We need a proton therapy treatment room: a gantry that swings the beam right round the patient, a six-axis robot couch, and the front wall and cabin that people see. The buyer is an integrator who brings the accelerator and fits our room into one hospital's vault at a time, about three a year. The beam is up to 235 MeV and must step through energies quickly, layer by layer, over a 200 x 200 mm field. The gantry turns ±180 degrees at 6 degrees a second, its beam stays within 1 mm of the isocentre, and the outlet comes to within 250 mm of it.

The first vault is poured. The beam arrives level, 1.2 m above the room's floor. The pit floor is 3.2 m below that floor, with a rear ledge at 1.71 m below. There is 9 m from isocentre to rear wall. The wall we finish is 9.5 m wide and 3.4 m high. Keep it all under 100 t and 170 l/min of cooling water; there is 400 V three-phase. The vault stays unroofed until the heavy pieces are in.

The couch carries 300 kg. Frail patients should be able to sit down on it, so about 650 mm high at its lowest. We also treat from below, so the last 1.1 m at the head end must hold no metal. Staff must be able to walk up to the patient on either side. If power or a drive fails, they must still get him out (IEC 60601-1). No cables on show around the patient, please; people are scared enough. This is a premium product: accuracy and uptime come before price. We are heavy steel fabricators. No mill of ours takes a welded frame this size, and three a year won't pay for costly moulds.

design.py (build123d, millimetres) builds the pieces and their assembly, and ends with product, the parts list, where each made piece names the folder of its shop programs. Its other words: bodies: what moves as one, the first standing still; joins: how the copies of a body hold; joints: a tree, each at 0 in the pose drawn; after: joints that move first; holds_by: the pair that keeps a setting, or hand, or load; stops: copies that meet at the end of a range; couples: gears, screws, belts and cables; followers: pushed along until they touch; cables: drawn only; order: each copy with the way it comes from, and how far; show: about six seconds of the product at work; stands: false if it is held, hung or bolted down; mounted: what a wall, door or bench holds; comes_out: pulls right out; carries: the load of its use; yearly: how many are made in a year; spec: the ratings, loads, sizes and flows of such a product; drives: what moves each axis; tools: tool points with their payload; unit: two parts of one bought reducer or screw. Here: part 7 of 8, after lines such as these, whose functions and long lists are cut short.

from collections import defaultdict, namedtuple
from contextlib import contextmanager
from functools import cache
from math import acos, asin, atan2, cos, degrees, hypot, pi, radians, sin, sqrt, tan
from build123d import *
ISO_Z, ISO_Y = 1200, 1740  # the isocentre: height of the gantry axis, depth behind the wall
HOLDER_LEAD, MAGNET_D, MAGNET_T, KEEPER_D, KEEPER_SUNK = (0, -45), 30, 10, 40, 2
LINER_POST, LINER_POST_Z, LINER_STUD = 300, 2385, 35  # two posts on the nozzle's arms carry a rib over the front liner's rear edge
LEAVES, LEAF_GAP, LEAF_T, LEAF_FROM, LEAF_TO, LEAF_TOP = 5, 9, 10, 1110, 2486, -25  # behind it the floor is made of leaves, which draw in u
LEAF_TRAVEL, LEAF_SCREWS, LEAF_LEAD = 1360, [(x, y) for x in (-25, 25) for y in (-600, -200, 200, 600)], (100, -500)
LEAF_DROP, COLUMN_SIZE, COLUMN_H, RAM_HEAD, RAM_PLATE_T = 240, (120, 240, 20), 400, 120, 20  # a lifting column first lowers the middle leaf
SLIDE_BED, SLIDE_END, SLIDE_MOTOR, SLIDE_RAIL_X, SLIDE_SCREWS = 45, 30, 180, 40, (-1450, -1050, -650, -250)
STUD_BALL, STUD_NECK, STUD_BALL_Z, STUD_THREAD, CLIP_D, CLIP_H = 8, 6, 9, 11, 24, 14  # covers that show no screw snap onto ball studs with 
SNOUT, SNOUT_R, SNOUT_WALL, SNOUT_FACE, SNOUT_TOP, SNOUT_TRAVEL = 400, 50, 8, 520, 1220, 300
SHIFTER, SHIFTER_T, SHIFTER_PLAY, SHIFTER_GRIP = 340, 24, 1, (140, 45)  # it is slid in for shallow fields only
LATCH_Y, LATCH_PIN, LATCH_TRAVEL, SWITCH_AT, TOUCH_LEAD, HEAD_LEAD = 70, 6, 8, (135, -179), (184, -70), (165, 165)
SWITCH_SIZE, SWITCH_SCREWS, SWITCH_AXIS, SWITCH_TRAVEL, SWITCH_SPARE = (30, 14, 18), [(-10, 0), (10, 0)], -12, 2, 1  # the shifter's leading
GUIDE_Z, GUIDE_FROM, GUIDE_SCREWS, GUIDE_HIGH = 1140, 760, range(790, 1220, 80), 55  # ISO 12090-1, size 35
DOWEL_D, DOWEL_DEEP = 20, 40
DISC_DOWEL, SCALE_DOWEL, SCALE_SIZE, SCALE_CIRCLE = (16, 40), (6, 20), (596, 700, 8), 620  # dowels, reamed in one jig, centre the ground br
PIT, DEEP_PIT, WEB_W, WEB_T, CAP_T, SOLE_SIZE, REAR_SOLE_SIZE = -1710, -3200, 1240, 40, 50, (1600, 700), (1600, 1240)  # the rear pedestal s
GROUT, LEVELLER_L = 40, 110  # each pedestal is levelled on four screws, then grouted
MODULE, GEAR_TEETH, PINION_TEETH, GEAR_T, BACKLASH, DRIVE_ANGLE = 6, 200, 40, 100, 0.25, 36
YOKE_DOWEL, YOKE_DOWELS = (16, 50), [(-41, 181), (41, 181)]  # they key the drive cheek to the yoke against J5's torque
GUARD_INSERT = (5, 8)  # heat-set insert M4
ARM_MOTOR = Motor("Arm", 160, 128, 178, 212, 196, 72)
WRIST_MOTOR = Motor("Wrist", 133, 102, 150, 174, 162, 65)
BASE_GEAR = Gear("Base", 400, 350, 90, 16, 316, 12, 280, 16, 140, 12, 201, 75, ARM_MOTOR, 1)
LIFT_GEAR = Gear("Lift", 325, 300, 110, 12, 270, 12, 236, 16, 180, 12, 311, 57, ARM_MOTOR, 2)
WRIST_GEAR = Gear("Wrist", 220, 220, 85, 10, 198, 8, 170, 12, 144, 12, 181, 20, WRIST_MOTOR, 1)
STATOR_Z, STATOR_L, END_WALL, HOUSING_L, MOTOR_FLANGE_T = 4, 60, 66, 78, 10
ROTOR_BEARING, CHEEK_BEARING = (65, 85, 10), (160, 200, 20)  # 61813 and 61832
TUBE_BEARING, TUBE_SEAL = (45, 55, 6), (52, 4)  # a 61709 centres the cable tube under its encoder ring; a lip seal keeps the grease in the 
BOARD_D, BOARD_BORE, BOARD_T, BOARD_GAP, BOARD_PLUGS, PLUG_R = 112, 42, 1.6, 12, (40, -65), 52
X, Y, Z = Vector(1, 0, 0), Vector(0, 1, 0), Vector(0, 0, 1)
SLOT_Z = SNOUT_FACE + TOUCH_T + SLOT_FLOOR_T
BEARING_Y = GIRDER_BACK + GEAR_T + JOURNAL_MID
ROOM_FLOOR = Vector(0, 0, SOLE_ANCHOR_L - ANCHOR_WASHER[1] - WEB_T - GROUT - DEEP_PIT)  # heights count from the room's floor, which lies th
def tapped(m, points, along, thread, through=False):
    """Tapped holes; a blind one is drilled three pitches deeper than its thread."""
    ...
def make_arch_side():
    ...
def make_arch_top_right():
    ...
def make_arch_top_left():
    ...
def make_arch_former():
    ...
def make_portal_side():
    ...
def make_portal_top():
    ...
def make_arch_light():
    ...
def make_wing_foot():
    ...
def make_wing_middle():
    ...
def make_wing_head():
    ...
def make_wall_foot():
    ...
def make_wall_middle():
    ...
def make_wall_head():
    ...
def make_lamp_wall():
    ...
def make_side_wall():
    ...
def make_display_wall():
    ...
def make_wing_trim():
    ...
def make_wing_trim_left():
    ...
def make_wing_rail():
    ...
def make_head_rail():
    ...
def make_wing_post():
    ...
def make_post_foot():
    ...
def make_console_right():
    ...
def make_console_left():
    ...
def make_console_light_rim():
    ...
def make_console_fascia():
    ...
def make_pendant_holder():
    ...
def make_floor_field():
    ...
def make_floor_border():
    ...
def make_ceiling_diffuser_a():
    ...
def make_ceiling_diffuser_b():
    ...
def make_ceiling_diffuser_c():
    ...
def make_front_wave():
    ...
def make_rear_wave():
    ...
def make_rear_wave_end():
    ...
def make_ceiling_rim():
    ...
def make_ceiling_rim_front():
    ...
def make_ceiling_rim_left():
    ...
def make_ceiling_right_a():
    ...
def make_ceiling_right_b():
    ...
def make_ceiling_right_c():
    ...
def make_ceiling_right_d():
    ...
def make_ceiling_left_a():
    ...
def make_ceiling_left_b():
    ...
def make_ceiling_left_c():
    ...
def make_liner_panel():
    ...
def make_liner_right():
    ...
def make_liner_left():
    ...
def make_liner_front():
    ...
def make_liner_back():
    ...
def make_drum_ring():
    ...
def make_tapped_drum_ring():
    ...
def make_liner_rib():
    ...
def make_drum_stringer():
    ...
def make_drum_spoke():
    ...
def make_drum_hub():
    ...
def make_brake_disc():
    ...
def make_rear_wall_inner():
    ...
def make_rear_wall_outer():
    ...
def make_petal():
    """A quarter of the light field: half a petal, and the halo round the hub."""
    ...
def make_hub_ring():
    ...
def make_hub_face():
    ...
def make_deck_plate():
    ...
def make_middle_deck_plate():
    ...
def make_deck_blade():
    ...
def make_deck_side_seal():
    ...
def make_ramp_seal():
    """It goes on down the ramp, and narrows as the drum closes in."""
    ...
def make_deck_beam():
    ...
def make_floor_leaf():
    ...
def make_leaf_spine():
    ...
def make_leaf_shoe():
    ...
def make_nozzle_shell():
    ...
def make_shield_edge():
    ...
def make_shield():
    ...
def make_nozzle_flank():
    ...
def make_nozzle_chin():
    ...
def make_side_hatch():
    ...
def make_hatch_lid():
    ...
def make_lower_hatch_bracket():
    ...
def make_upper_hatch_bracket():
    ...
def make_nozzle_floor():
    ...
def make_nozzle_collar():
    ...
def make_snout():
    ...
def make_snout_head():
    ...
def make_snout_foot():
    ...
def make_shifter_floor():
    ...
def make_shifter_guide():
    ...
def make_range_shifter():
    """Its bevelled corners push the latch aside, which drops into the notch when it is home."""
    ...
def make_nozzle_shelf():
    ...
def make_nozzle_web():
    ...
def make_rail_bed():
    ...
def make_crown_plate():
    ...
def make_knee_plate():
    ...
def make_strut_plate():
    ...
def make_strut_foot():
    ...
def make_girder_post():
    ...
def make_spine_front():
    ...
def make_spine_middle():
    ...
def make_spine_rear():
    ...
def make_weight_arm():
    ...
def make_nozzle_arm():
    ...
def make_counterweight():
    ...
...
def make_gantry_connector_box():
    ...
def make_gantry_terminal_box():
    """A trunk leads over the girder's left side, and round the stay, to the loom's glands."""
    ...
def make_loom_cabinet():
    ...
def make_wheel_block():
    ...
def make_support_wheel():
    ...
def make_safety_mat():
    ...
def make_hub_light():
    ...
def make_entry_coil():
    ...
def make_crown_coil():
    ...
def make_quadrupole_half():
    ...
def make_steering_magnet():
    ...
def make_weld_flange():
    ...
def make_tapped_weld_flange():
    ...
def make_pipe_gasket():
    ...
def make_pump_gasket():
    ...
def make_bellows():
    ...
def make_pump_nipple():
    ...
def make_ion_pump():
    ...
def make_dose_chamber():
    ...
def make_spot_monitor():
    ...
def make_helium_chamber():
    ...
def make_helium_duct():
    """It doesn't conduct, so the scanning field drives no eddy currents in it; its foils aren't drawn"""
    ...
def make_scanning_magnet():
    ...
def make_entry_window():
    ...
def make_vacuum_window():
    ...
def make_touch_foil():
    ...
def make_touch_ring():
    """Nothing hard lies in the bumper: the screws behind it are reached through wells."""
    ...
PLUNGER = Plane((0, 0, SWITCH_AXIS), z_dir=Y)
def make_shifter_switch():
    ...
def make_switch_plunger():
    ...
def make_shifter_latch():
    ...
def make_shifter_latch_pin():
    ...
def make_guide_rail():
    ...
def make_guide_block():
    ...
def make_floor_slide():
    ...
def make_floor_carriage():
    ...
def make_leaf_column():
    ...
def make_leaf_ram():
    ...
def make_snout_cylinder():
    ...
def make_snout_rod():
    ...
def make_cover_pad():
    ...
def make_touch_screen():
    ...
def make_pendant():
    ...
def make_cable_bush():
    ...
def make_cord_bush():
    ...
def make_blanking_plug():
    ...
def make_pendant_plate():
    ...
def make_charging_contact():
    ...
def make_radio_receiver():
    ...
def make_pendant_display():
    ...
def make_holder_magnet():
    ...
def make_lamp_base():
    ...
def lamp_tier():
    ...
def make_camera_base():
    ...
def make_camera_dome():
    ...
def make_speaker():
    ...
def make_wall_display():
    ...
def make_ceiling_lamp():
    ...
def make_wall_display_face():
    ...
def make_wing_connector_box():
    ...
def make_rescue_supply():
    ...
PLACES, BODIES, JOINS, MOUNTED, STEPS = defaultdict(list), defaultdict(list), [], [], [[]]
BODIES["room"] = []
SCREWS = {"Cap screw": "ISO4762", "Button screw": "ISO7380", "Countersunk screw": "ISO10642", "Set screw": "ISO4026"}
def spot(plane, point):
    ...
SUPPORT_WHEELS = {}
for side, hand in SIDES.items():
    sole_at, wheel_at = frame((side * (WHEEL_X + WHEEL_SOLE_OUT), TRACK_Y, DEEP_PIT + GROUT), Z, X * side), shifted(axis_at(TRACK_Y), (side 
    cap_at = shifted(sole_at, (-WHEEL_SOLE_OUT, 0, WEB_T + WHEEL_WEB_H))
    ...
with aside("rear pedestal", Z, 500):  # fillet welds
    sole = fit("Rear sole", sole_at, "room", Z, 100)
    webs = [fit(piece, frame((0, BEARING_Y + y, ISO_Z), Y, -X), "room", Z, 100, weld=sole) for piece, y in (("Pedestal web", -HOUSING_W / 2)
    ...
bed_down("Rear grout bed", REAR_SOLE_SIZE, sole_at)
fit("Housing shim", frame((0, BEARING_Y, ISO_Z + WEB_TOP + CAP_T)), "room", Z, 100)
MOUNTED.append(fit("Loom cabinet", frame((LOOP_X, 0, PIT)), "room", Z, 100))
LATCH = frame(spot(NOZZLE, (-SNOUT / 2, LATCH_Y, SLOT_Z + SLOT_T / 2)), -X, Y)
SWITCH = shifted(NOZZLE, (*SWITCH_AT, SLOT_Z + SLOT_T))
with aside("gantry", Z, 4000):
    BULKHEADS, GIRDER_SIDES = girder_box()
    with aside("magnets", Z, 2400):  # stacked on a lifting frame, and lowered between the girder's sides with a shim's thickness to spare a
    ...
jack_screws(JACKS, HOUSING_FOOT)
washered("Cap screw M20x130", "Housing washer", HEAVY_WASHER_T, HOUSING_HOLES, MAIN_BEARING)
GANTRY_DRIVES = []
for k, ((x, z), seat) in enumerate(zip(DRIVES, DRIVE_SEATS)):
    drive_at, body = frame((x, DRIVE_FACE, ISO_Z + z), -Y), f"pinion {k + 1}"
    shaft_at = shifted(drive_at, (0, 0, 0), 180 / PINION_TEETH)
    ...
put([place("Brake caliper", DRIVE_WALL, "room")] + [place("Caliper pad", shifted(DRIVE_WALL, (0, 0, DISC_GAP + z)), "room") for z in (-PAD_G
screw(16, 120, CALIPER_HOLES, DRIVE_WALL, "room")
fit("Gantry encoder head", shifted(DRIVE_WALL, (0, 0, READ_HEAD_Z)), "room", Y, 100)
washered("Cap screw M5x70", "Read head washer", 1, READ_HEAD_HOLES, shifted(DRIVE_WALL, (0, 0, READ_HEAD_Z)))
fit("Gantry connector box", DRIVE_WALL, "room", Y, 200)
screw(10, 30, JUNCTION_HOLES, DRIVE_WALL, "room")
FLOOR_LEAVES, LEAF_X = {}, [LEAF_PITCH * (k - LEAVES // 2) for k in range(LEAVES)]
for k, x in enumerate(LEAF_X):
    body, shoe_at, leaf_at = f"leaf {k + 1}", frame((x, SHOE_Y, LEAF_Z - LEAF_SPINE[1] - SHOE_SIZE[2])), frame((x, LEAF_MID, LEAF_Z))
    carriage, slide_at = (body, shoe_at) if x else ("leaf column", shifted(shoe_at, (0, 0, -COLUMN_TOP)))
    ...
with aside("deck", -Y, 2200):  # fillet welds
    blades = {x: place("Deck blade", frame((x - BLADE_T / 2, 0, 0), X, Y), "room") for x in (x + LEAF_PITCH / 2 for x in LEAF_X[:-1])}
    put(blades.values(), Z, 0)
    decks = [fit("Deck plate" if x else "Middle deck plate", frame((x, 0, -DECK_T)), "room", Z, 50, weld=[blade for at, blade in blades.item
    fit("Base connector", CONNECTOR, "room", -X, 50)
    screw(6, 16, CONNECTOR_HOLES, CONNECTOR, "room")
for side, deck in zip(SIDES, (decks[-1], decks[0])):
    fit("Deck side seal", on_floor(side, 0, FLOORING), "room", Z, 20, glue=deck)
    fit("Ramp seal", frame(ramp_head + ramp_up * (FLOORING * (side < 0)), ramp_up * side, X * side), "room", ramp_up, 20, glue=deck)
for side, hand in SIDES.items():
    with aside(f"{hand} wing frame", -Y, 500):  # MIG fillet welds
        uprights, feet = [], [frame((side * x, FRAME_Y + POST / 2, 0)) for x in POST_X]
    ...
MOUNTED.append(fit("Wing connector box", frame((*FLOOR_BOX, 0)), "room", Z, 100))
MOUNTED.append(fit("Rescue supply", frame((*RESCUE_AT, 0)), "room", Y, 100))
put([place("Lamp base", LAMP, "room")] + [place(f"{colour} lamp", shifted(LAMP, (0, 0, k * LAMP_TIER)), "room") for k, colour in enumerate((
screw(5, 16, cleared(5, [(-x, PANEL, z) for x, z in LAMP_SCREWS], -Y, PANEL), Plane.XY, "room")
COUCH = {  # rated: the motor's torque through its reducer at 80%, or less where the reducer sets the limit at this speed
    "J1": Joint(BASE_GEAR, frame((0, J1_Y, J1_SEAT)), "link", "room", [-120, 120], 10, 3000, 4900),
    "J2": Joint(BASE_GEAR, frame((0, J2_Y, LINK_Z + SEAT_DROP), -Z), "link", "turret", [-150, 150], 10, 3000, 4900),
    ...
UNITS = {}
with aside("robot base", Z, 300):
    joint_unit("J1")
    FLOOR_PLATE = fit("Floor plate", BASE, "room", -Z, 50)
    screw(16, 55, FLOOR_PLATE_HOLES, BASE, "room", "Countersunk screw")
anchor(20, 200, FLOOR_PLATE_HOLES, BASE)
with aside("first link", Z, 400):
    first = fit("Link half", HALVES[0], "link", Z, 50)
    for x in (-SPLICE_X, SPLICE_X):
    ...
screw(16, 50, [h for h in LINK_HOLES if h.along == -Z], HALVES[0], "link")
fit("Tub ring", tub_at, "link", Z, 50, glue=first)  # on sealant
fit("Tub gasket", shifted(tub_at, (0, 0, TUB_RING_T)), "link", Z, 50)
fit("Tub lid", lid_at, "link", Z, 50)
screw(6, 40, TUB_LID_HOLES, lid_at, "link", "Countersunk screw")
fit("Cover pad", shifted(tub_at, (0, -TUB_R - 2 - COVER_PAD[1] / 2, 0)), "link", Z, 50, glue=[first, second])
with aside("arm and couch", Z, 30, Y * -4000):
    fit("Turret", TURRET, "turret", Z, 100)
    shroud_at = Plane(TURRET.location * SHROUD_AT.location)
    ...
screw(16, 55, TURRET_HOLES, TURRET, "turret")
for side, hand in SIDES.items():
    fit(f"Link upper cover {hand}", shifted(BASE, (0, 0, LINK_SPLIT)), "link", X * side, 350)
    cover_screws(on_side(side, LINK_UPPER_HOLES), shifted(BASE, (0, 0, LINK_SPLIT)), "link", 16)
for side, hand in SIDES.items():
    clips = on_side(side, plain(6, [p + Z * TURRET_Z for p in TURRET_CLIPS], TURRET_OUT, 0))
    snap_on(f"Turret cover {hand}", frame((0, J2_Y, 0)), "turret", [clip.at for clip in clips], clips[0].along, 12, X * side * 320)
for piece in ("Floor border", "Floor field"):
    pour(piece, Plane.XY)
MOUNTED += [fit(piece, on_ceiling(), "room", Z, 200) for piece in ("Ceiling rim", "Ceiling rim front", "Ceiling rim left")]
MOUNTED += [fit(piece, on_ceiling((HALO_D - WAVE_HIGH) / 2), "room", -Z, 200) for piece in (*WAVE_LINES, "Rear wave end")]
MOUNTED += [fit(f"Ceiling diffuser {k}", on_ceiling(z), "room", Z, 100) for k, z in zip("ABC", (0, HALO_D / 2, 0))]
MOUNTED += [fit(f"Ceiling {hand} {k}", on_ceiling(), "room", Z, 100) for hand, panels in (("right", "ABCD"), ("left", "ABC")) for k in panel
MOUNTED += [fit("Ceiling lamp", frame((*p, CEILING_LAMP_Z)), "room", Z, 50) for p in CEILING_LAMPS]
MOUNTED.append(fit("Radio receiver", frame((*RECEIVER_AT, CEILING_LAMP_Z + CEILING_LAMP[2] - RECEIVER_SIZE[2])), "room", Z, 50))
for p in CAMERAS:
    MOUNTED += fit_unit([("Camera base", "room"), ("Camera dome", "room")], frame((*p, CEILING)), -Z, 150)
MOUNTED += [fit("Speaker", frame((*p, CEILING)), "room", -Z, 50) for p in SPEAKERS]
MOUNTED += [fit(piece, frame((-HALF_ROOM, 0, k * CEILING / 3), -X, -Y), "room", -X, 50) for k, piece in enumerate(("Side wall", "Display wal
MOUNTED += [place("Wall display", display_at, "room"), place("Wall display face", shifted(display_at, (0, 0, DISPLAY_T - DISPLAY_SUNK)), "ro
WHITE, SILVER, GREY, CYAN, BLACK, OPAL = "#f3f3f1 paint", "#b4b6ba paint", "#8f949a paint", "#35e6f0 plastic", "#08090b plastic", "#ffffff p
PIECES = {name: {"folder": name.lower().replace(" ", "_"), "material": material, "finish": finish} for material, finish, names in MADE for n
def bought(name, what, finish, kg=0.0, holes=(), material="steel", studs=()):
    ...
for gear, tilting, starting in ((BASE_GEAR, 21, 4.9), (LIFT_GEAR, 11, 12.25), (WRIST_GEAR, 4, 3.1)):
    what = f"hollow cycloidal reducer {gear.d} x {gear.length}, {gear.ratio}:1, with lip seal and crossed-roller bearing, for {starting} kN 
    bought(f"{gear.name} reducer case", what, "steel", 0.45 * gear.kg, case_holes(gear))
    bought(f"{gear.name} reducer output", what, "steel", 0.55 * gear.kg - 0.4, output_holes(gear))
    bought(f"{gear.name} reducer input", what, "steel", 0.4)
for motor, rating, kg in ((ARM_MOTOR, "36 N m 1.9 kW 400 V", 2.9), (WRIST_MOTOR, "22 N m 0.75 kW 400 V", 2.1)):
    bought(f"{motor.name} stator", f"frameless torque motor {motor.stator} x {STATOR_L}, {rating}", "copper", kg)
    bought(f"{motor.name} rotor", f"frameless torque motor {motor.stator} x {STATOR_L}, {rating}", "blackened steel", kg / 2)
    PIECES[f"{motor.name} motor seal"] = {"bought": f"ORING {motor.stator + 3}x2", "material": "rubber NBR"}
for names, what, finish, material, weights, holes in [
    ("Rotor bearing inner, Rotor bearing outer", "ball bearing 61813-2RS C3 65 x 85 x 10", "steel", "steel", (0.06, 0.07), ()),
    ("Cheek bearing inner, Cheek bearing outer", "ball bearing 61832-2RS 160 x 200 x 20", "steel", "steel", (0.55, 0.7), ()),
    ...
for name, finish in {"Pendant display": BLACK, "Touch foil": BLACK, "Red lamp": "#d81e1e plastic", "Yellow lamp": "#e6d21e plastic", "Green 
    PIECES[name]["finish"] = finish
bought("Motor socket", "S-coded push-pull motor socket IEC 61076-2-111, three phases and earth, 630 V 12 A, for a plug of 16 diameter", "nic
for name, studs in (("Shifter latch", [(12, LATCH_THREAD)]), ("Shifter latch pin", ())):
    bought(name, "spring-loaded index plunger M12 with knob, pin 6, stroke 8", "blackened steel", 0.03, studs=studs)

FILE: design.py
bought("Ball stud", f"ball stud M6 x {STUD_THREAD}, ball {STUD_BALL}", "zinc steel", studs=[(6, STUD_THREAD)])
bought("Cover clip", f"bond-on snap clip for a ball stud of {STUD_BALL}, pull-off 130 N", "white plastic", material="PA6")
bought("Board spacer", "hexagon spacer M3 x 12, male and female", "nickel", 0, tapped(3, [(0, 0, BOARD_GAP)], -Z, 7), "brass", [(3, 6)])
bought("Nozzle post", f"hexagon spacer 24 x {NOZZLE_POST}, M10 male and M6 female", "zinc steel", 0, tapped(6, [(0, 0, NOZZLE_POST)], -Z, POST_THREAD), studs=[(10, NOZZLE_STUD)])
bought("Liner post", f"hexagon spacer 30 x {LINER_POST}, M12 male and female", "zinc steel", 0, tapped(12, [(0, 0, LINER_POST)], -Z, 2 * POST_THREAD), studs=[(12, LINER_STUD)])
PIECES.update({"Trunnion dowel": {"bought": f"ISO2338 {DOWEL_D}x{TRUNNION_DOWEL_L}"}, "Gear dowel": {"bought": f"ISO2338 {DOWEL_D}x{TRUNNION_DOWEL_L + GEAR_T}"}, "Panel nut": {"bought": "ISO4032 M6"}, "Guard insert": {"bought": f"INSERT M4x{GUARD_INSERT[1]}"}})
PIECES.update({"Dowel": {"bought": "ISO2338 10x30"}, "Tie rod": {"bought": f"ROD M24x{ROD_L}"}, "Tie nut": {"bought": "ISO4032 M24"}, "Holder magnet": {"bought": f"MAGNET {MAGNET_D}x{MAGNET_T}"}})
PIECES["Yoke dowel"] = {"bought": "ISO2338 {}x{}".format(*YOKE_DOWEL)}
PIECES.update({"Disc dowel": {"bought": "ISO2338 {}x{}".format(*DISC_DOWEL)}, "Scale dowel": {"bought": "ISO2338 {}x{}".format(*SCALE_DOWEL)}, "Read head washer": {"bought": "ISO7089 M5"}, "Levelling screw": {"bought": f"ISO4017 M24x{LEVELLER_L}"}})
for length in (120, 120 + GEAR_T):
    bought(f"Cap screw M24x{length}", f"socket cap screw ISO 4762 M24 x {length}, 10.9", "blackened steel", studs=[(24, length)])
bought("Countersunk screw M16x55", "countersunk socket screw ISO 10642 M16 x 55, 10.9", "blackened steel", studs=[(16, 55)])
for name in PLACES:  # screws of M10 and over are class 10.9; all on the gantry and the couch are set with thread locker
    kind, _, size = name.rpartition(" ")
    if kind in SCREWS and name not in PIECES:
        PIECES[name] = {"bought": f"{SCREWS[kind]} {size}", **({"finish": WHITE} if kind == "Button screw" else {})}
    elif kind == "Anchor" and name not in PIECES:
        PIECES[name] = {"bought": f"ISO4017 {size}"}  # into sockets cast in the building's concrete
    elif kind == "Cover post":
        bought(name, f"hexagon spacer M6 x {size}, male and female", "zinc steel", 0, tapped(6, [(0, 0, int(size))], -Z, POST_THREAD), studs=[(6, POST_STUD)])


def copies(piece, shape):
    return [Pos(ROOM_FLOOR) * at * shape for at in PLACES[piece]]


if __name__ == "__main__":
    assembly = Compound(children=[
        *copies("Pedestal sole", make_pedestal_sole()),  # Pedestal sole
        *copies("Wheel web", make_wheel_web()),  # Wheel web
        *copies("Pedestal web", make_pedestal_web()),  # Pedestal web
        *copies("Pedestal side", make_pedestal_side()),  # Pedestal side
        *copies("Wheel cap", make_wheel_cap()),  # Wheel cap
        *copies("Pedestal cap", make_pedestal_cap()),  # Pedestal cap
        *copies("Jack block", make_jack_block()),  # Jack block
        *copies("Housing shim", make_housing_shim()),  # Housing shim
        *copies("Rear sole", make_rear_sole()),  # Rear sole
        *copies("Drive web", make_drive_web()),  # Drive web
        *copies("Pedestal brace", make_pedestal_brace()),  # Pedestal brace
        *copies("Loom cabinet", make_loom_cabinet()),  # Loom cabinet
        *copies("Spine front", make_spine_front()),  # Spine front
        *copies("Spine middle", make_spine_middle()),  # Spine middle
        *copies("Spine rear", make_spine_rear()),  # Spine rear
        *copies("Weight arm", make_weight_arm()),  # Weight arm
        *copies("Girder post", make_girder_post()),  # Girder post
        *copies("Knee plate", make_knee_plate()),  # Knee plate
        *copies("Strut plate", make_strut_plate()),  # Strut plate
        *copies("Strut foot", make_strut_foot()),  # Strut foot
        *copies("Crown plate", make_crown_plate()),  # Crown plate
        *copies("Nozzle arm", make_nozzle_arm()),  # Nozzle arm
        *copies("Lower hatch bracket", make_lower_hatch_bracket()),  # Lower hatch bracket
        *copies("Upper hatch bracket", make_upper_hatch_bracket()),  # Upper hatch bracket
        *copies("Bulkhead", make_bulkhead()),  # Bulkhead
        *copies("Girder web", make_girder_web()),  # Girder web
        *copies("Weight web", make_weight_web()),  # Weight web
        *copies("Dipole strongback", make_dipole_strongback()),  # Dipole strongback
        *copies("Dipole yoke", make_dipole_yoke()),  # Dipole yoke
        *copies("Dipole tie", make_dipole_tie()),  # Dipole tie
        *copies("Crown coil", make_crown_coil()),  # Crown coil
        *copies("Entry coil", make_entry_coil()),  # Entry coil
        *copies("Drift tube", make_drift_tube()),  # Drift tube
        *copies("Weld flange", make_weld_flange()),  # Weld flange
        *copies("Pump nipple", make_pump_nipple()),  # Pump nipple
        *copies("Pump gasket", make_pump_gasket()),  # Pump gasket
        *copies("Ion pump", make_ion_pump()),  # Ion pump
        *copies("Steering magnet", make_steering_magnet()),  # Steering magnet
        *copies("Quadrupole half", make_quadrupole_half()),  # Quadrupole half
        *copies("Pipe gasket", make_pipe_gasket()),  # Pipe gasket
        *copies("Bellows", make_bellows()),  # Bellows
        *copies("Crown chamber", make_crown_chamber()),  # Crown chamber
        *copies("Tapped weld flange", make_tapped_weld_flange()),  # Tapped weld flange
        *copies("Entry chamber", make_entry_chamber()),  # Entry chamber
        *copies("Vacuum window", make_vacuum_window()),  # Vacuum window
        *copies("Coil spacer", make_coil_spacer()),  # Coil spacer
        *copies("Coil packer", make_coil_packer()),  # Coil packer
        *copies("Small shim", make_small_shim()),  # Small shim
        *copies("Magnet shim", make_magnet_shim()),  # Magnet shim
        *copies("Tail tube", make_tail_tube()),  # Tail tube
        *copies("Entry window", make_entry_window()),  # Entry window
        *copies("Counterweight", make_counterweight()),  # Counterweight
        *copies("Weight packer", make_weight_packer()),  # Weight packer
        *copies("Tie rod", make_tie_rod()),  # Tie rod
        *copies("Tie nut", make_tie_nut()),  # Tie nut
        *copies("Gantry terminal box", make_gantry_terminal_box()),  # Gantry terminal box
        *copies("Spool drum", make_spool_drum()),  # Spool drum
        *copies("Spool cheek", make_spool_cheek()),  # Spool cheek
        *copies("Spool bar", make_spool_bar()),  # Spool bar
        *copies("Trunnion shim", make_trunnion_shim()),  # Trunnion shim
        *copies("Bull gear", make_bull_gear()),  # Bull gear
        *copies("Trunnion", make_trunnion()),  # Trunnion
        *copies("Trunnion dowel", make_trunnion_dowel()),  # Trunnion dowel
        *copies("Main bearing housing", make_main_bearing_housing()),  # Main bearing housing
        *copies("Main bearing ring", make_main_bearing_ring()),  # Main bearing ring
        *copies("Gear dowel", make_gear_dowel()),  # Gear dowel
        *copies("Brake disc", make_brake_disc()),  # Brake disc
        *copies("Gantry encoder ring", make_gantry_encoder_ring()),  # Gantry encoder ring
        *copies("Tail guide", make_tail_guide()),  # Tail guide
        *copies("Nozzle shelf", make_nozzle_shelf()),  # Nozzle shelf
        *copies("Spot monitor", make_spot_monitor()),  # Spot monitor
        *copies("Dose chamber", make_dose_chamber()),  # Dose chamber
        *copies("Helium chamber", make_helium_chamber()),  # Helium chamber
        *copies("Snout cylinder", make_snout_cylinder()),  # Snout cylinder
        *copies("Snout rod", make_snout_rod()),  # Snout rod
        *copies("Scanning magnet", make_scanning_magnet()),  # Scanning magnet
        *copies("Rail bed", make_rail_bed()),  # Rail bed
        *copies("Guide rail", make_guide_rail()),  # Guide rail
        *copies("Guide block", make_guide_block()),  # Guide block
        *copies("Snout", make_snout()),  # Snout
        *copies("Snout head", make_snout_head()),  # Snout head
        *copies("Snout foot", make_snout_foot()),  # Snout foot
        *copies("Shifter switch", make_shifter_switch()),  # Shifter switch
        *copies("Nozzle web", make_nozzle_web()),  # Nozzle web
        *copies("Nozzle post", make_nozzle_post()),  # Nozzle post
        *copies("Nozzle shell", make_nozzle_shell()),  # Nozzle shell
        *copies("Cover washer", make_cover_washer()),  # Cover washer
        *copies("Nozzle flank", make_nozzle_flank()),  # Nozzle flank
        *copies("Nozzle chin", make_nozzle_chin()),  # Nozzle chin
        *copies("Cover post 23", make_cover_post(23)),  # Cover post 23
        *copies("Ball stud", make_ball_stud()),  # Ball stud
        *copies("Cover clip", make_cover_clip()),  # Cover clip
        *copies("Side hatch", make_side_hatch()),  # Side hatch
        *copies("Hatch lid", make_hatch_lid()),  # Hatch lid
        *copies("Nozzle floor", make_nozzle_floor()),  # Nozzle floor
        *copies("Nozzle collar", make_nozzle_collar()),  # Nozzle collar
        *copies("Shifter guide", make_shifter_guide()),  # Shifter guide
        *copies("Shifter floor", make_shifter_floor()),  # Shifter floor
        *copies("Touch ring", make_touch_ring()),  # Touch ring
        *copies("Range shifter", make_range_shifter()),  # Range shifter
        *copies("Shifter latch", make_shifter_latch()),  # Shifter latch
        *copies("Shifter latch pin", make_shifter_latch_pin()),  # Shifter latch pin
        *copies("Drum hub", make_drum_hub()),  # Drum hub
        *copies("Drum spoke", make_drum_spoke()),  # Drum spoke
        *copies("Drum ring", make_drum_ring()),  # Drum ring
        *copies("Tapped drum ring", make_tapped_drum_ring()),  # Tapped drum ring
        *copies("Drum stringer", make_drum_stringer()),  # Drum stringer
        *copies("Rear wall inner", make_rear_wall_inner()),  # Rear wall inner
        *copies("Rear wall outer", make_rear_wall_outer()),  # Rear wall outer
        *copies("Petal", make_petal()),  # Petal
        *copies("Liner back", make_liner_back()),  # Liner back
        *copies("Liner front", make_liner_front()),  # Liner front
        *copies("Liner panel", make_liner_panel()),  # Liner panel
        *copies("Liner left", make_liner_left()),  # Liner left
        *copies("Panel nut", make_panel_nut()),  # Panel nut
        *copies("Hub light", make_hub_light()),  # Hub light
        *copies("Hub face", make_hub_face()),  # Hub face
        *copies("Hub ring", make_hub_ring()),  # Hub ring
        *copies("Shield edge", make_shield_edge()),  # Shield edge
        *copies("Shield", make_shield()),  # Shield
        *copies("Blanking plug", make_blanking_plug()),  # Blanking plug
        *copies("Cage ring end", make_cage_ring_end()),  # Cage ring end
        *copies("Cage ring", make_cage_ring()),  # Cage ring
        *copies("Cage spoke", make_cage_spoke()),  # Cage spoke
        *copies("Cage stay", make_cage_stay()),  # Cage stay
        *copies("Track ring", make_track_ring()),  # Track ring
        *copies("Cage tube", make_cage_tube()),  # Cage tube
        *copies("Gantry gearmotor", make_gantry_gearmotor()),  # Gantry gearmotor
        *copies("Gantry drive shaft", make_gantry_drive_shaft()),  # Gantry drive shaft
        *copies("Pinion", make_pinion()),  # Pinion
        *copies("Locking assembly", make_locking_assembly()),  # Locking assembly
        *copies("Brake caliper", make_brake_caliper()),  # Brake caliper
        *copies("Gantry encoder head", make_gantry_encoder_head()),  # Gantry encoder head
        *copies("Gantry connector box", make_gantry_connector_box()),  # Gantry connector box
        *copies("Deck beam", make_deck_beam()),  # Deck beam
        *copies("Floor slide", make_floor_slide()),  # Floor slide
        *copies("Floor carriage", make_floor_carriage()),  # Floor carriage
        *copies("Leaf shoe", make_leaf_shoe()),  # Leaf shoe
        *copies("Leaf spine", make_leaf_spine()),  # Leaf spine
        *copies("Floor leaf", make_floor_leaf()),  # Floor leaf
        *copies("Base connector", make_base_connector()),  # Base connector
        *copies("Deck plate", make_deck_plate()),  # Deck plate
        *copies("Middle deck plate", make_middle_deck_plate()),  # Middle deck plate
        *copies("Safety mat", make_safety_mat()),  # Safety mat
        *copies("Leaf column", make_leaf_column()),  # Leaf column
        *copies("Leaf ram", make_leaf_ram()),  # Leaf ram
        *copies("Deck blade", make_deck_blade()),  # Deck blade
        *copies("Deck side seal", make_deck_side_seal()),  # Deck side seal
        *copies("Ramp seal", make_ramp_seal()),  # Ramp seal
        *copies("Post foot", make_post_foot()),  # Post foot
        *copies("Wing post", make_wing_post()),  # Wing post
        *copies("Wing rail", make_wing_rail()),  # Wing rail
        *copies("Head rail", make_head_rail()),  # Head rail
        *copies("Portal side", make_portal_side()),  # Portal side
        *copies("Portal top", make_portal_top()),  # Portal top
        *copies("Wing foot", make_wing_foot()),  # Wing foot
        *copies("Wing middle", make_wing_middle()),  # Wing middle
        *copies("Wing head", make_wing_head()),  # Wing head
        *copies("Wall foot", make_wall_foot()),  # Wall foot
        *copies("Wall middle", make_wall_middle()),  # Wall middle
        *copies("Wall head", make_wall_head()),  # Wall head
        *copies("Cable bush", make_cable_bush()),  # Cable bush
        *copies("Arch side", make_arch_side()),  # Arch side
        *copies("Arch former", make_arch_former()),  # Arch former
        *copies("Arch top right", make_arch_top_right()),  # Arch top right
        *copies("Arch light", make_arch_light()),  # Arch light
        *copies("Wing trim", make_wing_trim()),  # Wing trim
        *copies("Wing trim left", make_wing_trim_left()),  # Wing trim left
        *copies("Console right", make_console_right()),  # Console right

        *copies("Touch screen", make_touch_screen()),  # Touch screen
        *copies("Console light rim", make_console_light_rim()),  # Console light rim
        *copies("Console fascia", make_console_fascia()),  # Console fascia
        *copies("Stop button", make_stop_button()),  # Stop button
        *copies("Pendant holder", make_pendant_holder()),  # Pendant holder
        *copies("Cord bush", make_cord_bush()),  # Cord bush
        *copies("Holder magnet", make_holder_magnet()),  # Holder magnet
        *copies("Pendant", make_pendant()),  # Pendant
        *copies("Pendant display", make_pendant_display()),  # Pendant display
        *copies("Pendant plate", make_pendant_plate()),  # Pendant plate
        *copies("Charging contact", make_charging_contact()),  # Charging contact
        *copies("Radio receiver", make_radio_receiver()),  # Radio receiver
        *copies("Wing connector box", make_wing_connector_box()),  # Wing connector box
        *copies("Lamp wall", make_lamp_wall()),  # Lamp wall
        *copies("Arch top left", make_arch_top_left()),  # Arch top left
        *copies("Console left", make_console_left()),  # Console left
        *copies("Lamp base", make_lamp_base()),  # Lamp base
        *copies("Red lamp", lamp_tier()),  # Red lamp
        *copies("Yellow lamp", lamp_tier()),  # Yellow lamp
        *copies("Green lamp", lamp_tier()),  # Green lamp
        *copies("Base reducer case", reducer_case(BASE_GEAR)),  # Base reducer case
        *copies("Base reducer output", reducer_output(BASE_GEAR)),  # Base reducer output
        *copies("Base reducer input", reducer_input()),  # Base reducer input
        *copies("Cable tube", make_cable_tube()),  # Cable tube
        *copies("Arm motor seal", motor_seal(ARM_MOTOR)),  # Arm motor seal
        *copies("Rotor shaft", make_rotor_shaft()),  # Rotor shaft
        *copies("Arm rotor", motor_rotor(ARM_MOTOR)),  # Arm rotor
        *copies("Shaft key", make_shaft_key()),  # Shaft key
        *copies("Arm motor housing", make_arm_motor_housing()),  # Arm motor housing
        *copies("Rotor bearing inner", bearing_inner(*ROTOR_BEARING)),  # Rotor bearing inner
        *copies("Rotor bearing outer", bearing_outer(*ROTOR_BEARING)),  # Rotor bearing outer
        *copies("Arm stator", motor_stator(ARM_MOTOR)),  # Arm stator
        *copies("Motor socket", make_motor_socket()),  # Motor socket
        *copies("Brake", make_brake()),  # Brake
        *copies("Brake rotor", make_brake_rotor()),  # Brake rotor
        *copies("Motor encoder ring", make_motor_encoder_ring()),  # Motor encoder ring
        *copies("Output encoder ring", make_output_encoder_ring()),  # Output encoder ring
        *copies("Board spacer", make_board_spacer()),  # Board spacer
        *copies("Encoder board", make_encoder_board()),  # Encoder board
        *copies("Floor plate", make_floor_plate()),  # Floor plate
        *copies("Link half", make_link_half()),  # Link half
        *copies("Dowel", make_dowel()),  # Dowel
        *copies("Link lower cover right", make_link_lower_cover_right()),  # Link lower cover right
        *copies("Link lower cover left", make_link_lower_cover_left()),  # Link lower cover left
        *copies("Tub ring", make_tub_ring()),  # Tub ring
        *copies("Tub gasket", make_tub_gasket()),  # Tub gasket
        *copies("Tub lid", make_tub_lid()),  # Tub lid
        *copies("Cover pad", make_cover_pad()),  # Cover pad
        *copies("Turret", make_turret()),  # Turret
        *copies("Nose shroud", make_nose_shroud()),  # Nose shroud
        *copies("Cover post 110", make_cover_post(110)),  # Cover post 110
        *copies("Cover post 108", make_cover_post(108)),  # Cover post 108
        *copies("Lift reducer case", reducer_case(LIFT_GEAR)),  # Lift reducer case
        *copies("Lift reducer output", reducer_output(LIFT_GEAR)),  # Lift reducer output
        *copies("Lift reducer input", reducer_input()),  # Lift reducer input
        *copies("Lift cable tube", make_lift_cable_tube()),  # Lift cable tube
        *copies("Lift rotor shaft", make_lift_rotor_shaft()),  # Lift rotor shaft
        *copies("Lift brake", make_brake()),  # Lift brake
        *copies("Lift brake rotor", make_brake_rotor()),  # Lift brake rotor
        *copies("Elbow", make_elbow()),  # Elbow
        *copies("Forearm tube", make_forearm_tube()),  # Forearm tube
        *copies("Wrist reducer case", reducer_case(WRIST_GEAR)),  # Wrist reducer case
        *copies("Wrist reducer output", reducer_output(WRIST_GEAR)),  # Wrist reducer output
        *copies("Wrist reducer input", reducer_input()),  # Wrist reducer input
        *copies("Wrist motor seal", motor_seal(WRIST_MOTOR)),  # Wrist motor seal
        *copies("Wrist rotor", motor_rotor(WRIST_MOTOR)),  # Wrist rotor
        *copies("Wrist motor housing", make_wrist_motor_housing()),  # Wrist motor housing
        *copies("Wrist stator", motor_stator(WRIST_MOTOR)),  # Wrist stator
        *copies("Roll collar", make_roll_collar()),  # Roll collar
        *copies("Wrist housing", make_wrist_housing()),  # Wrist housing
        *copies("Wrist barrel", make_wrist_barrel()),  # Wrist barrel
        *copies("Drive cheek", make_drive_cheek()),  # Drive cheek
        *copies("Wrist yoke", make_wrist_yoke()),  # Wrist yoke
        *copies("Yoke dowel", make_yoke_dowel()),  # Yoke dowel
        *copies("Cheek bearing inner", bearing_inner(*CHEEK_BEARING)),  # Cheek bearing inner
        *copies("Cheek bearing outer", bearing_outer(*CHEEK_BEARING)),  # Cheek bearing outer
        *copies("Touch foil", make_touch_foil()),  # Touch foil
        *copies("Switch plunger", make_switch_plunger()),  # Switch plunger
        *copies("Rescue supply", make_rescue_supply()),  # Rescue supply
        *copies("Helium duct", make_helium_duct()),  # Helium duct
        *copies("Grout bed", grout_bed(SOLE_SIZE)),  # Grout bed
        *copies("Rear grout bed", grout_bed(REAR_SOLE_SIZE)),  # Rear grout bed
        *copies("Housing washer", make_housing_washer()),  # Housing washer
        *copies("Drive washer", make_drive_washer()),  # Drive washer
        *copies("Anchor washer", make_anchor_washer()),  # Anchor washer
        *copies("Read head washer", make_read_head_washer()),  # Read head washer
        *copies("Levelling screw", make_anchor(24, LEVELLER_L)),  # Levelling screw
        *copies("Eccentric sleeve", make_eccentric_sleeve()),  # Eccentric sleeve
        *copies("Tube bearing inner", bearing_inner(*TUBE_BEARING)),  # Tube bearing inner
        *copies("Tube bearing outer", bearing_outer(*TUBE_BEARING)),  # Tube bearing outer
        *copies("Tube seal", make_tube_seal()),  # Tube seal
        *copies("Liner rib", make_liner_rib()),  # Liner rib
        *copies("Liner post", make_liner_post()),  # Liner post
        *copies("Inner coil bed", make_inner_coil_bed()),  # Inner coil bed
        *copies("Outer coil bed", make_outer_coil_bed()),  # Outer coil bed
        *copies("Disc dowel", make_disc_dowel()),  # Disc dowel
        *copies("Scale dowel", make_scale_dowel()),  # Scale dowel
        *copies("Caliper pad", make_caliper_pad()),  # Caliper pad
        *copies("Carrier nose", make_carrier_nose()),  # Carrier nose
        *copies("Bearing cheek", make_bearing_cheek()),  # Bearing cheek
        *copies("Wrist guard", make_wrist_guard()),  # Wrist guard
        *copies("Guard insert", make_guard_insert()),  # Guard insert
        *copies("Wrist cover", make_wrist_cover()),  # Wrist cover
        *copies("Cover post 84", make_cover_post(84)),  # Cover post 84
        *copies("Cover post 32", make_cover_post(32)),  # Cover post 32
        *copies("Forearm cover", make_forearm_cover()),  # Forearm cover
        *copies("Elbow bezel", make_elbow_bezel()),  # Elbow bezel
        *copies("Elbow cap", make_elbow_cap()),  # Elbow cap
        *copies("Tool flange", make_tool_flange()),  # Tool flange
        *copies("Force sensor", make_force_sensor()),  # Force sensor
        *copies("Mounting plate", make_mounting_plate()),  # Mounting plate
        *copies("Coupler cover", make_coupler_cover()),  # Coupler cover
        *copies("Release button", make_release_button()),  # Release button
        *copies("Accessory socket", make_accessory_socket()),  # Accessory socket
        *copies("Couch carrier", make_couch_carrier()),  # Couch carrier
        *copies("Spar sleeve", make_spar_sleeve()),  # Spar sleeve
        *copies("Couch spar", make_couch_spar()),  # Couch spar
        *copies("Couch top", make_couch_top()),  # Couch top
        *copies("Link upper cover right", make_link_upper_cover_right()),  # Link upper cover right
        *copies("Link upper cover left", make_link_upper_cover_left()),  # Link upper cover left
        *copies("Turret cover right", make_turret_cover_right()),  # Turret cover right
        *copies("Turret cover left", make_turret_cover_left()),  # Turret cover left
        *copies("Ceiling diffuser A", make_ceiling_diffuser_a()),  # Ceiling diffuser A
        *copies("Ceiling diffuser B", make_ceiling_diffuser_b()),  # Ceiling diffuser B
        *copies("Ceiling diffuser C", make_ceiling_diffuser_c()),  # Ceiling diffuser C
        *copies("Ceiling right A", make_ceiling_right_a()),  # Ceiling right A
        *copies("Ceiling right B", make_ceiling_right_b()),  # Ceiling right B
        *copies("Ceiling right C", make_ceiling_right_c()),  # Ceiling right C
        *copies("Ceiling right D", make_ceiling_right_d()),  # Ceiling right D
        *copies("Ceiling left A", make_ceiling_left_a()),  # Ceiling left A
        *copies("Ceiling left B", make_ceiling_left_b()),  # Ceiling left B
        *copies("Ceiling left C", make_ceiling_left_c()),  # Ceiling left C
        *copies("Ceiling rim", make_ceiling_rim()),  # Ceiling rim
        *copies("Ceiling rim front", make_ceiling_rim_front()),  # Ceiling rim front
        *copies("Ceiling rim left", make_ceiling_rim_left()),  # Ceiling rim left
        *copies("Ceiling lamp", make_ceiling_lamp()),  # Ceiling lamp
        *copies("Floor field", make_floor_field()),  # Floor field
        *copies("Floor border", make_floor_border()),  # Floor border
        *copies("Front wave", make_front_wave()),  # Front wave
        *copies("Rear wave", make_rear_wave()),  # Rear wave
        *copies("Rear wave end", make_rear_wave_end()),  # Rear wave end
        *copies("Camera base", make_camera_base()),  # Camera base
        *copies("Camera dome", make_camera_dome()),  # Camera dome
        *copies("Speaker", make_speaker()),  # Speaker
        *copies("Side wall", make_side_wall()),  # Side wall
        *copies("Display wall", make_display_wall()),  # Display wall
        *copies("Wall display", make_wall_display()),  # Wall display
        *copies("Wall display face", make_wall_display_face()),  # Wall display face
        *copies("Anchor M16x150", make_anchor(16, 150)),  # Anchor M16x150
        *copies("Anchor M20x200", make_anchor(20, 200)),  # Anchor M20x200
        *copies("Anchor M24x300", make_anchor(24, 300)),  # Anchor M24x300
        *copies("Wheel shim", make_wheel_shim()),  # Wheel shim
        *copies("Wheel block", make_wheel_block()),  # Wheel block
        *copies("Support wheel", make_support_wheel()),  # Support wheel
        *copies("Button screw M5x12", make_button_screw(5, 12)),  # Button screw M5x12
        *copies("Liner right", make_liner_right()),  # Liner right
        *copies("Button screw M6x12", make_button_screw(6, 12)),  # Button screw M6x12
        *copies("Button screw M6x16", make_button_screw(6, 16)),  # Button screw M6x16
        *copies("Button screw M6x20", make_button_screw(6, 20)),  # Button screw M6x20
        *copies("Cap screw M3x6", make_cap_screw(3, 6)),  # Cap screw M3x6
        *copies("Cap screw M4x10", make_cap_screw(4, 10)),  # Cap screw M4x10
        *copies("Cap screw M4x35", make_cap_screw(4, 35)),  # Cap screw M4x35
        *copies("Cap screw M4x55", make_cap_screw(4, 55)),  # Cap screw M4x55
        *copies("Cap screw M5x16", make_cap_screw(5, 16)),  # Cap screw M5x16
        *copies("Cap screw M5x20", make_cap_screw(5, 20)),  # Cap screw M5x20
        *copies("Cap screw M5x50", make_cap_screw(5, 50)),  # Cap screw M5x50
        *copies("Cap screw M5x70", make_cap_screw(5, 70)),  # Cap screw M5x70
        *copies("Cap screw M6x16", make_cap_screw(6, 16)),  # Cap screw M6x16
        *copies("Cap screw M6x20", make_cap_screw(6, 20)),  # Cap screw M6x20
        *copies("Cap screw M6x45", make_cap_screw(6, 45)),  # Cap screw M6x45
        *copies("Cap screw M8x20", make_cap_screw(8, 20)),  # Cap screw M8x20
        *copies("Cap screw M8x25", make_cap_screw(8, 25)),  # Cap screw M8x25
        *copies("Cap screw M8x30", make_cap_screw(8, 30)),  # Cap screw M8x30
        *copies("Cap screw M8x60", make_cap_screw(8, 60)),  # Cap screw M8x60
        *copies("Cap screw M10x30", make_cap_screw(10, 30)),  # Cap screw M10x30
        *copies("Cap screw M10x40", make_cap_screw(10, 40)),  # Cap screw M10x40
        *copies("Cap screw M10x50", make_cap_screw(10, 50)),  # Cap screw M10x50
        *copies("Cap screw M10x70", make_cap_screw(10, 70)),  # Cap screw M10x70
        *copies("Cap screw M10x80", make_cap_screw(10, 80)),  # Cap screw M10x80
        *copies("Cap screw M10x120", make_cap_screw(10, 120)),  # Cap screw M10x120
        *copies("Cap screw M10x190", make_cap_screw(10, 190)),  # Cap screw M10x190
        *copies("Cap screw M12x30", make_cap_screw(12, 30)),  # Cap screw M12x30
        *copies("Cap screw M12x35", make_cap_screw(12, 35)),  # Cap screw M12x35
        *copies("Cap screw M12x45", make_cap_screw(12, 45)),  # Cap screw M12x45
        *copies("Cap screw M12x50", make_cap_screw(12, 50)),  # Cap screw M12x50
        *copies("Cap screw M12x60", make_cap_screw(12, 60)),  # Cap screw M12x60
        *copies("Cap screw M12x70", make_cap_screw(12, 70)),  # Cap screw M12x70
        *copies("Cap screw M12x100", make_cap_screw(12, 100)),  # Cap screw M12x100
        *copies("Cap screw M16x50", make_cap_screw(16, 50)),  # Cap screw M16x50
        *copies("Cap screw M16x55", make_cap_screw(16, 55)),  # Cap screw M16x55
        *copies("Cap screw M16x60", make_cap_screw(16, 60)),  # Cap screw M16x60
        *copies("Cap screw M16x120", make_cap_screw(16, 120)),  # Cap screw M16x120
        *copies("Cap screw M20x50", make_cap_screw(20, 50)),  # Cap screw M20x50
        *copies("Cap screw M20x70", make_cap_screw(20, 70)),  # Cap screw M20x70
        *copies("Cap screw M20x90", make_cap_screw(20, 90)),  # Cap screw M20x90
        *copies("Cap screw M20x100", make_cap_screw(20, 100)),  # Cap screw M20x100
        *copies("Cap screw M16x70", make_cap_screw(16, 70)),  # Cap screw M16x70
        *copies("Cap screw M20x130", make_cap_screw(20, 130)),  # Cap screw M20x130
        *copies("Cap screw M3x25", make_cap_screw(3, 25)),  # Cap screw M3x25
        *copies("Cap screw M24x220", make_cap_screw(24, 220)),  # Cap screw M24x220
        *copies("Cap screw M24x120", make_cap_screw(24, 120)),  # Cap screw M24x120
        *copies("Countersunk screw M6x40", make_countersunk_screw(6, 40)),  # Countersunk screw M6x40
        *copies("Countersunk screw M8x20", make_countersunk_screw(8, 20)),  # Countersunk screw M8x20
        *copies("Countersunk screw M10x35", make_countersunk_screw(10, 35)),  # Countersunk screw M10x35
        *copies("Countersunk screw M12x50", make_countersunk_screw(12, 50)),  # Countersunk screw M12x50
        *copies("Countersunk screw M16x55", make_countersunk_screw(16, 55)),  # Countersunk screw M16x55
        *copies("Countersunk screw M6x20", make_countersunk_screw(6, 20)),  # Countersunk screw M6x20
        *copies("Cover post 26", make_cover_post(26)),  # Cover post 26
        *copies("Cover post 45", make_cover_post(45)),  # Cover post 45
        *copies("Cover post 76", make_cover_post(76)),  # Cover post 76
        *copies("Cover post 121", make_cover_post(121)),  # Cover post 121
        *copies("Set screw M6x20", make_set_screw(6, 20)),  # Set screw M6x20
    ])


def in_room(point):
    return tuple(ROOM_FLOOR + point)


def hinge(name, on, moves, at, axis, **more):
    return {"name": name, "type": "hinge", "on": on, "moves": moves, "at": in_room(at), "axis": tuple(axis), **more}


FLOOR_OPEN, FLOOR_SHUT = (dict.fromkeys(FLOOR_LEAVES, at) for at in (LEAF_TRAVEL, 0))
AXES = {"J1": Z, "J2": Z, "J3": X, "J4": Y, "J5": X, "J6": Z}
product = {
    "name": "Proton therapy system with gantry and robotic couch",
    "yearly": 3,
    "pieces": PIECES,
    "bodies": BODIES,
    "joins": JOINS,
    # Each range is the axis's own; the controller also keeps the couch off the first link, the deck, the liner and the nozzle
    "joints": [hinge("gantry", "room", "gantry", (0, BEARING_Y, ISO_Z), Y, range=[-180, 180], after={"leaf lift": LEAF_DROP, **FLOOR_OPEN}),
               *[hinge(body, "room", body, at.origin, Y) for body, (at, _) in SUPPORT_WHEELS.items()],
               *[{"name": body, "type": "slide", "on": "room", "moves": leaf.carriage, "at": in_room(spot(leaf.slide_at, (SLIDE_RAIL_X, 0, -35))), "axis": (0, -1, 0), "range": [0, LEAF_TRAVEL],
                  **({} if leaf.carriage == body else {"after": {"leaf lift": LEAF_DROP}})} for body, leaf in FLOOR_LEAVES.items()],
               {"name": "leaf lift", "type": "slide", "on": "leaf column", "moves": f"leaf {LEAVES // 2 + 1}", "at": in_room(spot(COLUMN, (0, 0, COLUMN_H - RAM_HEAD / 2))), "axis": (0, 0, -1), "range": [0, LEAF_DROP]},
               {"name": "snout", "type": "slide", "on": "gantry", "moves": "snout", "at": in_room((0, ISO_Y, ISO_Z + GUIDE_Z)), "axis": (0, 0, -1), "range": [0, SNOUT_TRAVEL]},
               {"name": "latch", "type": "slide", "on": "snout", "moves": "latch", "at": in_room(LATCH.origin), "axis": (-1, 0, 0), "range": [0, LATCH_TRAVEL], "holds_by": SHIFTER_LATCH[::-1]},
               {"name": "shifter", "type": "slide", "on": "snout", "moves": "shifter", "at": in_room((0, ISO_Y, ISO_Z + SLOT_Z + SHIFTER_T / 2)), "axis": (0, 1, 0), "range": [0, SNOUT], "comes_out": True,
                "after": {"latch": LATCH_TRAVEL}, "holds_by": [RANGE_SHIFTER, SHIFTER_LATCH[1]]},
               {"name": "switch", "type": "slide", "on": "snout", "moves": "switch", "at": in_room(spot(SWITCH, PLUNGER.origin)), "axis": (0, 1, 0), "range": [-SWITCH_SPARE, SWITCH_TRAVEL]},
               *[hinge(body, "room", body, spot(at, (0, 0, PINION_Z - 60)), Y) for body, at, _, _ in GANTRY_DRIVES],
               *[hinge(name, *((j.driven, j.host) if name == "J1" else (j.host, j.driven)), spot(j.at, (0, 0, -j.gear.length / 2)), AXES[name], range=j.range) for name, j in COUCH.items()],
               *[hinge(f"{name} rotor", j.host, f"{name} rotor", spot(j.at, (0, 0, END_WALL)), AXES[name]) for name, j in COUCH.items()]],
    "stops": [*[{"joint": "snout", "at": end, "between": SNOUT_DRIVE[::-1]} for end in (0, SNOUT_TRAVEL)],
              *[{"joint": body, "at": end, "between": leaf.drive[::-1]} for body, leaf in FLOOR_LEAVES.items() for end in (0, LEAF_TRAVEL)],
              *[{"joint": "leaf lift", "at": end, "between": LEAF_LIFT[::-1]} for end in (0, LEAF_DROP)],
              *[{"joint": "latch", "at": end, "between": SHIFTER_LATCH[::-1]} for end in (0, LATCH_TRAVEL)],
              *[{"joint": "switch", "at": end, "between": SHIFTER_SWITCH[::-1]} for end in (-SWITCH_SPARE, SWITCH_TRAVEL)],
              {"joint": "shifter", "at": 0, "between": [RANGE_SHIFTER, SHIFTER_GUIDE]}],
    "followers": [{"joint": "switch", "between": [SHIFTER_SWITCH[1], RANGE_SHIFTER], "toward": 1}],
    "couples": [*[{"follows": body, "drive": "gantry", "ratio": -GEAR_TEETH / PINION_TEETH, "between": [pinion, BULL_GEAR]} for body, _, _, pinion in GANTRY_DRIVES],
                *[{"follows": body, "drive": "gantry", "between": [track, wheel], "friction": True} for (body, (_, wheel)), track in zip(SUPPORT_WHEELS.items(), TRACK[3:])],
                *[{"follows": f"{name} rotor", "drive": name, "ratio": j.gear.ratio * (1 if name == "J1" else -1), "between": [UNITS[name]["input"], UNITS[name]["turned"]], "unit": True} for name, j in COUCH.items()]],
